**Product:** oval disc for a tool magazine drive. It is the wave generator of a strain wave gear: the turning oval member that flexes the gear's thin toothed cup.

**Who needs it and why**
- Builders and repairers of machining centres, whose servo motor indexes the tool magazine through this gear.
- They want one unit that slides on the motor shaft and stays together in handling.

**What it fits**
- Servo shaft: 14 mm, with a 5 × 5 mm parallel key to DIN 6885. The machine clamps the unit endwise between a spacer, cut to suit, and an end washer 20 mm across.
- Toothed cup: bore 61.3 mm when round, seat 9 mm wide. No sharp edge may bear on it.
- Teeth: 240 on the cup, on a 63.5 mm pitch circle, running in a rigid ring of 242.
- Service puller: four M5 screws on a 32 mm circle, one in line with the key, reached from the washer end.

**Targets**
- Oval over the outside, once fitted: major axis 1.0 to 1.1 mm longer than the minor.
- Length from the spacer's face: at most 17 mm.
- Mass: at most 180 g, because the motor starts and stops often.
- Input speed: 3,500 rpm mean, 5,600 rpm peak, both ways.
- Input torque: 1 Nm running, 5 Nm in an emergency stop.
- Thrust from the cup in an emergency stop: 320 N, either way.
- Surroundings: inside the closed gear housing, 0 to 80 °C, grease only.
- Grease interval: at least 4,000 running hours.

**Volume and cost**
- 4,000 a year.
- A middle-priced machine component. Pay for accuracy where the gear needs it and nowhere else.
- Processes and suppliers are open.

The designer's answer:

**What the gear asks of the oval**

The tooth module is 63.5 / 240 = 0.265 mm. To mesh at two opposite places and clear between them, the cup must go out by one module and in by one. Its 61.3 mm bore becomes 61.83 × 60.77 mm.

Three cases size the parts:
- An emergency stop: 5 Nm on the key with 320 N of thrust.
- Endless flexing: each point of the cup's seat goes out and in twice per input turn.
- Assembly, which may strain the parts more than running does.

**Turning an oval inside a cup that hardly turns**

1. **A ball bearing sprung over an oval cam.** A plain oval would rub the cup at π × 61.8 mm × 5,600 rpm = 18 m/s, too fast for grease alone. Two rollers on a carrier would roll, but beside a 22 mm hub each can be only about 20 mm across. They would spin at 5,600 × 61.8 / 20 = 17,300 rpm and hold the cup along two lines only. A thin bearing supports it all round.

2. **Rings ground round and bent by the cam.** The inner raceway could be cut straight into the cam. That means hardening the cam and grinding an oval groove. A separate inner ring is ground round like any other and takes its oval from the cam, so only one smooth outline has to be oval.

**Rings thin enough to bend**

3. **Wall 1.55 mm at the lands and 1.24 mm under the groove, in 100Cr6 at 60 HRC.** Bending stress in the outer ring is E × (t/2) × 3w/R² = 210,000 × 0.775 × 3 × 0.265 / 29.9² = 145 MPa, low for hardened bearing steel. A 3 mm wall would double the stress and need about seven times the force.

4. **Balls of 5.556 mm (7/32 inch), a stock size.** Between the 45.2 mm bore and the 61.3 mm outside there are 8.05 mm. Two walls of 1.24 mm leave the ball and its play.

5. **Grooves of 2.9 mm radius, 0.31 mm deep.** The radius is 0.52 of the ball. The shoulder stands 27 degrees up the arc and takes thrust. A deeper groove would take more, but the last balls must pass between the lands, where the rings already have to part by 0.61 mm.

6. **23 balls.** Each pocket is 6 mm wide, which leaves cage posts 0.9 mm thick at their inner edge, level with the balls' centres. A 24th ball would cut that to 0.6 mm.

**A cage that lets the balls ride the wave**

7. **Radially open pockets.** The cage stays round while each ball moves 0.265 mm out and in. On the oval a ball also leads and lags by about 0.13 mm. The pocket gives it 0.22 mm a side. A full circle of balls would need no cage, but neighbouring balls would rub at speed.

8. **Straight posts, and a flange on the cam to keep them in.** A snap-in cage needs undercuts and springy fingers, and these posts are too thin for that. Here the balls stop the cage one way and a 54 × 1 mm flange on the cam stops it the other, with 0.5 mm of float. The flange stays 1.8 mm inside the outer ring even at the minor axis.

**Holding the inner ring against thrust**

9. **Cam axes 45.76 and 44.70 mm.** Their mean is 0.03 mm larger than the ring's bore. This interference uses up most of the 0.045 mm free play and leaves 0.015 mm for running. A 47.5 mm shoulder takes thrust one way and the press fit takes it the other. At the loosest fit, 0.016 mm, hoop stress is 74 MPa over a 9.2 mm² section. The grip is 2π × 74 × 9.2 × 0.1 = 430 N at a friction of 0.1.

10. **A lead-in 0.7 mm long at 30 degrees.** The lobes stand 0.28 mm a side over the round bore. At the tip of the lead-in they are 0.12 mm inside it, so the cam enters freely and then springs the bearing.

**A hub for the key, not for the balls**

11. **Hub 22 mm across and 14.5 mm long.** It carries the key over its whole length and stands 0.5 mm proud of the cam, which gives the washer its own seat. Keeping the cam's full width behind the flange would add about 45 g and bring the unit to 205 g.

12. **Key pressure.** 5 Nm at 7 mm is 714 N. On a flank 2 mm high and only 10 mm long, that is 36 MPa, light for this steel. The hub's wall over the keyway is 1.7 mm, and 1.4 mm at the slot's corners.

13. **Four through threads, M5 on 32 mm.** They lie outside the washer and leave 3.5 mm of metal to the relief under the oval.

**Making it, at 4,000 a year**

- **Cam:** 42CrMo4 bar, bought at 30 HRC and turned from both sides. No ball runs on it, so it needs no quench that would move the keyway and threads. Bore and oval are finished in one clamping, so that they run true to each other. The 44 mm relief, 1 mm wide, lets the cutter run out above the shoulder. The keyway goes right through for broaching, and the oval is polished.
- **Rings:** turned from 100Cr6 tube, quenched in a die because thin rings warp, tempered, then ground on faces, seat and raceway. The seat edges are rounded to 0.4 mm, which spares the cup.
- **Cage:** PA6-GF30, injection moulded. With 23 pockets to form, moulding beats machining. Half a degree of draft and no undercut suit a plain two-plate mould. A gate at one pocket puts the knit line under the post opposite.
- **Bought:** 92,000 balls a year, 100Cr6 grade 5, and lithium gear grease NLGI 2.

**Putting it together**

1. Wash and gauge the rings and cam. Choose balls that give 0.010 to 0.020 mm of running play.
2. Warm the outer ring to 120 °C and lay the inner ring in it.
3. Push the outer ring aside and feed the balls in at the wide place. Spring the rings apart for the last ones, then space all 23 evenly.
4. Put the cage in from the hub side. Its tapered post tips find the gaps.
5. Press the cam in from the same side, supporting the inner ring alone, so that no press force crosses the balls. The flange shuts the cage in.
6. Check the oval, the seating and free running. Pack with 1.5 ml of grease.

**Check against the brief**

- Shaft, key, washer and puller: met. Bore 14 H7, keyway 5 JS9 and 16.3 mm over the bore, M5 threads as asked.
- Cup seat: met, 61.3 × 9 mm with rounded edges.
- Oval: 1.06 mm on the cam, to be tested on each unit. At the worst, cam tolerance takes 0.016 mm and running play 0.040 mm, which leaves 1.00 mm and nothing to spare. The raceways' form tolerance, 0.003 mm each, comes on top and can take it just under the limit, so the cam's oval must be raised slightly before release.
- Length: met, 15.3 mm to the outer ring's far face.
- Mass: met, about 160 g.
- Torque: met at the key, 36 MPa.
- Thrust: to be tested. At an assumed friction of 0.1 the press fit holds 430 N against 320 N. If the ring's friction had to carry the 5 Nm as well, the sum would be 389 N, so the margin is thin. Pressing also flattens the surfaces, which costs about 0.003 mm of the fit and leaves about 350 N: enough for the thrust alone, not for both. Either the oval must be shown to carry the torque, or the interference must grow. The balls are estimated to climb to 23 degrees of the 27 available, which is to be tested.
- Speed, temperature and grease interval: to be tested.
- Staying together in handling: met. Press fit, grooves and flange hold every piece.
- Cost: not costed.

**Trade-offs accepted**

- Fitting the last ball is the hardest moment for the inner ring, at an estimated 1,000 MPa. Trial assemblies must confirm it.
- Running play depends on matching rings, cam and balls, so pieces cannot be swapped between units.
- The cage's flared post tips thin to 0.6 mm at the inner edge.
- The unit has no seals and relies on the gear housing. When the raceways pit, it is replaced whole.

design.py (build123d, millimetres) builds the pieces and their assembly, and ends with product, the parts list, where each made piece names the folder of its shop programs. Its other words: bodies: what moves as one, the first standing still; joins: how the copies of a body hold; joints: a tree, each at 0 in the pose drawn; couples: gears, screws, belts and cables; order: each copy with the way it comes from, and how far; show: about six seconds of the product at work; stands: false if it is held, hung or bolted down; mounted: what a wall, door or bench holds; planet: wheels on a carrier; part_of: the larger machine; yearly: how many are made in a year; spec: the ratings, loads, sizes and flows of such a product; turn: leaves its place by turning; aside: pushed off its place meanwhile; fills: oil, gas, sand, potting or vacuum in a vessel, not drawn; tolerances: datums, sizes and fits that matter, by piece.

FILE: design.py
"""Wave generator of a size 25 strain wave gear, ratio 120: an elliptical cam in a flexible ball bearing."""
from math import cos, radians, sin, tan

from build123d import *


# The wave is one module of the flexspline high, and one deep
RATIO, FLEXSPLINE_D = 120, 63.5
WAVE = round(FLEXSPLINE_D / (2 * RATIO), 3)

# Size 25 flexible bearing. Its rings are ground round; the cam springs them out by WAVE at its lobes and in by WAVE
# between them. They are drawn free, so the lobes stand that far into the inner ring
BEARING_BORE, BEARING_D = 45.2, 61.3  # the outside goes into the flexspline
INNER_W, OUTER_W = 6.35, 9
RING_WALL, RING_CORNER, RING_CHAMFER = 1.55, 0.4, 0.2  # the lands are low enough for the rings to spring over the last ball
BALLS, BALL_D = 23, 5.556  # 7/32 inch
GROOVE_R = 2.9  # 0.52 of the ball
INTERFERENCE = 0.03  # of the cam in the inner ring; it holds the thrust away from the shoulder
RUNNING_PLAY, MATCHING = 0.015, 0.005  # on the cam; sorted rings, ball gauge and cam are matched so closely
RADIAL_PLAY = RUNNING_PLAY + INTERFERENCE  # before the cam stretches the inner ring
PITCH_R = (BEARING_BORE + BEARING_D) / 4
INNER, OUTER = -1, 1  # the side of the balls on which a ring lies

# Cam; its major axis and its keyway lie along x
CAM_R = (BEARING_BORE + INTERFERENCE) / 2
MAJOR_R, MINOR_R = CAM_R + WAVE, CAM_R - WAVE
LEAD_L, LEAD_ANGLE = 0.7, 30  # the lobes enter the round bearing on this slope and spring it oval
SHOULDER_D, SHOULDER_T = 47.5, 1.5  # seats the inner ring and takes thrust one way
FLANGE_D, FLANGE_T = 54, 1  # keeps the cage in the bearing
RELIEF_D, RELIEF_W = 44, 1  # run-out for the cutter
HUB_D, HUB_L, BOSS_H, EDGE_BREAK = 22, 14.5, 0.5, 0.2  # the motor shaft's spacer and end washer clamp the hub by its ends
SHAFT_D, SHAFT_CHAMFER = 14, 0.4  # H7, for the motor shaft
KEY_W, KEY_DEPTH = 5, 2.3  # DIN 6885 keyway, JS9
HOLES, HOLE_CIRCLE, THREAD_D, SINK_D = 4, 32, 5, 5.2  # ISO M5
FACE_Z = HUB_L - BOSS_H
SEAT_Z = FACE_Z - INNER_W
FLANGE_Z = SEAT_Z - SHOULDER_T
BACK_Z = FLANGE_Z - FLANGE_T
BALL_Z = FACE_Z - INNER_W / 2

# Crown cage with open pockets, which floats between the balls and the cam's flange; heights count from the balls' centres
CAGE_T, CAGE_DRAFT = 2.8, 0.5
CAGE_BASE = -4.4  # underside of the base ring
POST_NECK, POST_TIP, FLARE_W = 2.6, 3.6, 6.3  # the tapered tips find their way between the balls
POCKET_D = 6  # on the oval, a ball leads and lags its pocket by half of WAVE

CAM_ANGLE, CAGE_ANGLE = -90, 2
BALL_ANGLES = [CAGE_ANGLE + 360 * k / BALLS for k in range(BALLS)]


def make_cam():
    with BuildPart() as cam:
        with BuildSketch(Plane.XY.offset(BACK_Z)):
            Circle(FLANGE_D / 2)
        extrude(amount=FLANGE_T)
        chamfer(cam.edges().filter_by(GeomType.CIRCLE), EDGE_BREAK)
        with BuildSketch(Plane.XY.offset(FLANGE_Z)):
            Circle(SHOULDER_D / 2)
        extrude(amount=SHOULDER_T)
        with BuildSketch(Plane.XY.offset(SEAT_Z)):
            Circle(RELIEF_D / 2)
        extrude(amount=RELIEF_W)
        with BuildSketch(Plane.XY.offset(SEAT_Z + RELIEF_W)):
            Ellipse(MAJOR_R, MINOR_R)
        extrude(amount=INNER_W - RELIEF_W)
        face = cam.faces().sort_by(Axis.Z)[-1]
        chamfer(face.edges(), LEAD_L * tan(radians(LEAD_ANGLE)), LEAD_L, reference=face)
        with BuildSketch():  # the boss goes on underneath as a hub of the same diameter
            Circle(HUB_D / 2)
        extrude(amount=HUB_L)
        levels = cam.edges().group_by(Axis.Z)
        chamfer(levels[0] + levels[-1], EDGE_BREAK)
        Hole(SHAFT_D / 2)
        chamfer(cam.edges(Select.LAST).filter_by(GeomType.CIRCLE), SHAFT_CHAMFER)
        with BuildSketch():
            Rectangle(SHAFT_D / 2 + KEY_DEPTH, KEY_W, align=(Align.MIN, Align.CENTER))
        extrude(amount=HUB_L, mode=Mode.SUBTRACT)
        with Locations((0, 0, FACE_Z)), PolarLocations(HOLE_CIRCLE / 2, HOLES):
            CounterSinkHole(THREAD_D / 2, SINK_D / 2, counter_sink_angle=90)
    return cam.part


def groove_centre(side):
    """Radius on which the centre of a raceway's arc lies."""
    return PITCH_R + side * (BALL_D / 2 + RADIAL_PLAY / 4 - GROOVE_R)


def bearing_ring(seat_d, width, side):
    """A thin ring with rounded corners on its seat and a shallow raceway toward the balls."""
    with BuildPart() as ring:
        with BuildSketch(Plane.XZ) as section:
            with Locations(((seat_d - side * RING_WALL) / 2, 0)):
                Rectangle(RING_WALL, width)
            toward_seat = Axis((0, 0, 0), (side, 0, 0))
            fillet(section.vertices().group_by(toward_seat)[-1], RING_CORNER)
            chamfer(section.vertices().group_by(toward_seat)[0], RING_CHAMFER)
            with Locations((groove_centre(side), 0)):
                Circle(GROOVE_R, mode=Mode.SUBTRACT)
        revolve(axis=Axis.Z)
    return ring.part


def make_inner_ring():
    return bearing_ring(BEARING_BORE, INNER_W, INNER)


def make_outer_ring():
    return bearing_ring(BEARING_D, OUTER_W, OUTER)


def make_ball():
    with BuildPart() as ball:
        Sphere(BALL_D / 2)
    return ball.part


def make_cage():
    neck = POCKET_D / 2 + POST_NECK * tan(radians(CAGE_DRAFT))
    with BuildPart() as pocket:  # open radially, so that the ball can ride the wave in a round cage
        with BuildSketch(Plane.YZ.offset(PITCH_R)):
            with BuildLine():
                Polyline((POCKET_D / 2, 0), (neck, POST_NECK), (FLARE_W / 2, POST_TIP), (0, POST_TIP))
                mirror(about=Plane.YZ)
                CenterArc((0, 0), POCKET_D / 2, 180, 180)
            make_face()
        extrude(amount=CAGE_T, both=True)
    with BuildPart() as cage:
        with BuildSketch(Plane.XZ), Locations((PITCH_R, CAGE_BASE)):
            Trapezoid(CAGE_T, POST_TIP - CAGE_BASE, 90 - CAGE_DRAFT, align=(Align.CENTER, Align.MIN))
        revolve(axis=Axis.Z)
        with PolarLocations(0, BALLS):
            add(pocket.part, mode=Mode.SUBTRACT)
    return cage.part


def radial(angle, r=1, z=0):
    return [r * cos(radians(angle)), r * sin(radians(angle)), z]


if __name__ == "__main__":
    ball = make_ball()
    assembly = Compound(children=[
        Location((0, 0, 0), CAM_ANGLE) * make_cam(),  # Cam-1
        Location((0, 0, BALL_Z)) * make_inner_ring(),  # Inner ring-1
        Location((0, 0, BALL_Z)) * make_outer_ring(),  # Outer ring-1
        Location((0, 0, BALL_Z), CAGE_ANGLE) * make_cage(),  # Cage-1
        *[Location(radial(a, PITCH_R, BALL_Z), a) * Rot(Y=90) * ball for a in BALL_ANGLES],  # Ball
    ])

# Turns for one turn of the cam: the cage, and a ball in its pocket
ORBIT = (1 - BALL_D / (2 * PITCH_R)) / 2
SPIN = -ORBIT * (2 * PITCH_R / BALL_D + 1)
balls = {f"Ball-{k}": a for k, a in enumerate(BALL_ANGLES, 1)}
UP, DOWN = [0, 0, 1], [0, 0, -1]
FILL_ANGLE = BALL_ANGLES[BALLS // 2]  # where the balls go in
FILL_GAP = BALL_D + 2 * RING_WALL - (BEARING_D - BEARING_BORE) / 2  # how far the rings are parted there
RACEWAY = {"form": 0.003, "runout": 0.004, "ra": 0.05}

product = {
    "name": "Wave generator, size 25, ratio 120",
    "yearly": 4000,
    "part_of": "strain wave gear of a tool magazine drive",
    "stands": False,
    "mounted": ["Outer ring-1"],  # it sits in the flexspline, which creeps back 1/120 of each input turn
    "pieces": {
        "Cam": {"folder": "cam", "material": "alloy steel 42CrMo4", "finish": "steel"},  # as sold, 30 HRC
        "Inner ring": {"folder": "inner_ring", "material": "bearing steel 100Cr6", "finish": "steel"},
        "Outer ring": {"folder": "outer_ring", "material": "bearing steel 100Cr6", "finish": "steel"},
        "Cage": {"folder": "cage", "material": "PA6-GF30", "finish": "black plastic"},
        "Ball": {"bought": f"BALL {BALL_D}"},  # 100Cr6, grade 5
    },
    "fills": [{"in": "Outer ring-1", "of": "lithium gear grease NLGI 2", "litres": 0.0015}],
    "bodies": {"outer ring": ["Outer ring-1"], "cam": ["Cam-1", "Inner ring-1"], "cage": ["Cage-1"], **{b: [b] for b in balls}},
    "joins": [["Cam-1", "Inner ring-1", "press"]],
    "joints": [
        {"name": "input", "type": "hinge", "on": "outer ring", "moves": "cam", "at": [0, 0, BALL_Z], "axis": UP},
        {"name": "orbit", "type": "hinge", "on": "outer ring", "moves": "cage", "at": [0, 0, BALL_Z], "axis": UP},
        # Each ball turns in its pocket, where it also rides out and in by WAVE
        *[{"name": b, "type": "hinge", "on": "cage", "moves": b, "at": radial(a, PITCH_R, BALL_Z), "axis": UP} for b, a in balls.items()],
    ],
    "couples": [
        {"follows": "orbit", "drive": "input", "ratio": ORBIT, "between": ["Ball-1", "Outer ring-1"], "friction": True, "planet": True},
        *[{"follows": b, "drive": "input", "ratio": SPIN, "between": [b, "Inner ring-1"], "friction": True, "planet": True}
          for b in balls],
    ],
    "order": [
        {"put": ["Outer ring-1"]},
        {"put": ["Inner ring-1"], "from": UP, "travel": 12},
        # All balls go in at one place and roll round. They wait bunched opposite it, where the last ones leave the outer ring
        # no room to shift: it is warmed to 120 C and sprung out instead
        *[{"put": [b], "turn": {"at": [0, 0, BALL_Z], "axis": UP, "angle": FILL_ANGLE - a},
           "path": [radial(FILL_ANGLE, FILL_GAP / 2), [0, 0, 10]], "aside": {"Outer ring-1": radial(FILL_ANGLE, FILL_GAP)}}
          for b, a in sorted(balls.items(), key=lambda ball: -abs(FILL_ANGLE - ball[1]))],
        {"put": ["Cage-1"], "from": DOWN, "travel": 12},
        {"put": ["Cam-1"], "from": DOWN, "travel": 12},  # pressed against the inner ring alone
    ],
    "show": [{"move": {"input": 720}, "seconds": 6, "steady": True}],
    "spec": {
        "size": [BEARING_D, BEARING_D, BALL_Z + OUTER_W / 2],
        "grams": 160,
        "rpm": 5600,  # peak; 3500 mean
        "celsius": [0, 80],
        "mates": [["Cam-1", f"keyed hub {SHAFT_D}"], ["Cam-1", f"M{THREAD_D}"], ["Cam-1", f"PCD {HOLE_CIRCLE}"],
                  ["Cam-1", "shaft spacer and end washer"], ["Outer ring-1", "flexspline, size 25"]],
        "fitted_axes": [BEARING_D + 2 * WAVE, BEARING_D - 2 * WAVE],  # over the outer ring, once it is sprung oval
        "running_play": [RUNNING_PLAY - MATCHING, RUNNING_PLAY + MATCHING],
        # Input torque and the flexspline's thrust in an emergency stop
        "loads": [{"joint": "input", "newton_metres": 5}, *[{"on": "Cam-1", "newtons": 320, "way": way} for way in (UP, DOWN)]],
    },
    # Profiles are the curved working faces: size is on the diameter through the point; form and run-out, to the bore or seat, are total
    "tolerances": {
        "Cam": {"general": "ISO 2768-fH", "datums": [[0, HUB_D / 2 - 1, 0], [-SHAFT_D / 2, 0, HUB_L / 2]],
                "features": [{"at": [0, 0, HUB_L / 2], "d": SHAFT_D, "size": "H7", "ra": 0.8},
                             *[{"at": [(SHAFT_D + KEY_DEPTH) / 2, y, HUB_L / 2], "place": 0.0075} for y in (-KEY_W / 2, KEY_W / 2)],  # JS9
                             {"at": [0, HUB_D / 2 - 1, HUB_L], "place": 0.03},
                             {"at": [0, SHOULDER_D / 2 - 0.5, SEAT_Z], "place": 0.03},
                             {"at": [0, PITCH_R - 1, FLANGE_Z], "place": 0.05, "ra": 0.8}],
                "profiles": [{"at": at, "size": "js6", "form": 0.008, "runout": 0.01, "ra": 0.4}
                             for at in ([MAJOR_R, 0, BALL_Z], [0, MINOR_R, BALL_Z])]},
        "Inner ring": {"features": [{"at": [BEARING_BORE / 2, 0, 0], "size": "JS5", "ra": 0.4}],
                       "profiles": [{"at": [groove_centre(INNER) - GROOVE_R, 0, 0], "size": "js5", **RACEWAY}]},
        "Outer ring": {"features": [{"at": [BEARING_D / 2, 0, 0], "size": "h5", "ra": 0.4}],
                       "profiles": [{"at": [groove_centre(OUTER) + GROOVE_R, 0, 0], "size": "JS5", **RACEWAY}]},
        "Cage": {"features": [{"at": [PITCH_R, 0, -POCKET_D / 2], "size": [-0.05, 0.1]}]},
    },
}
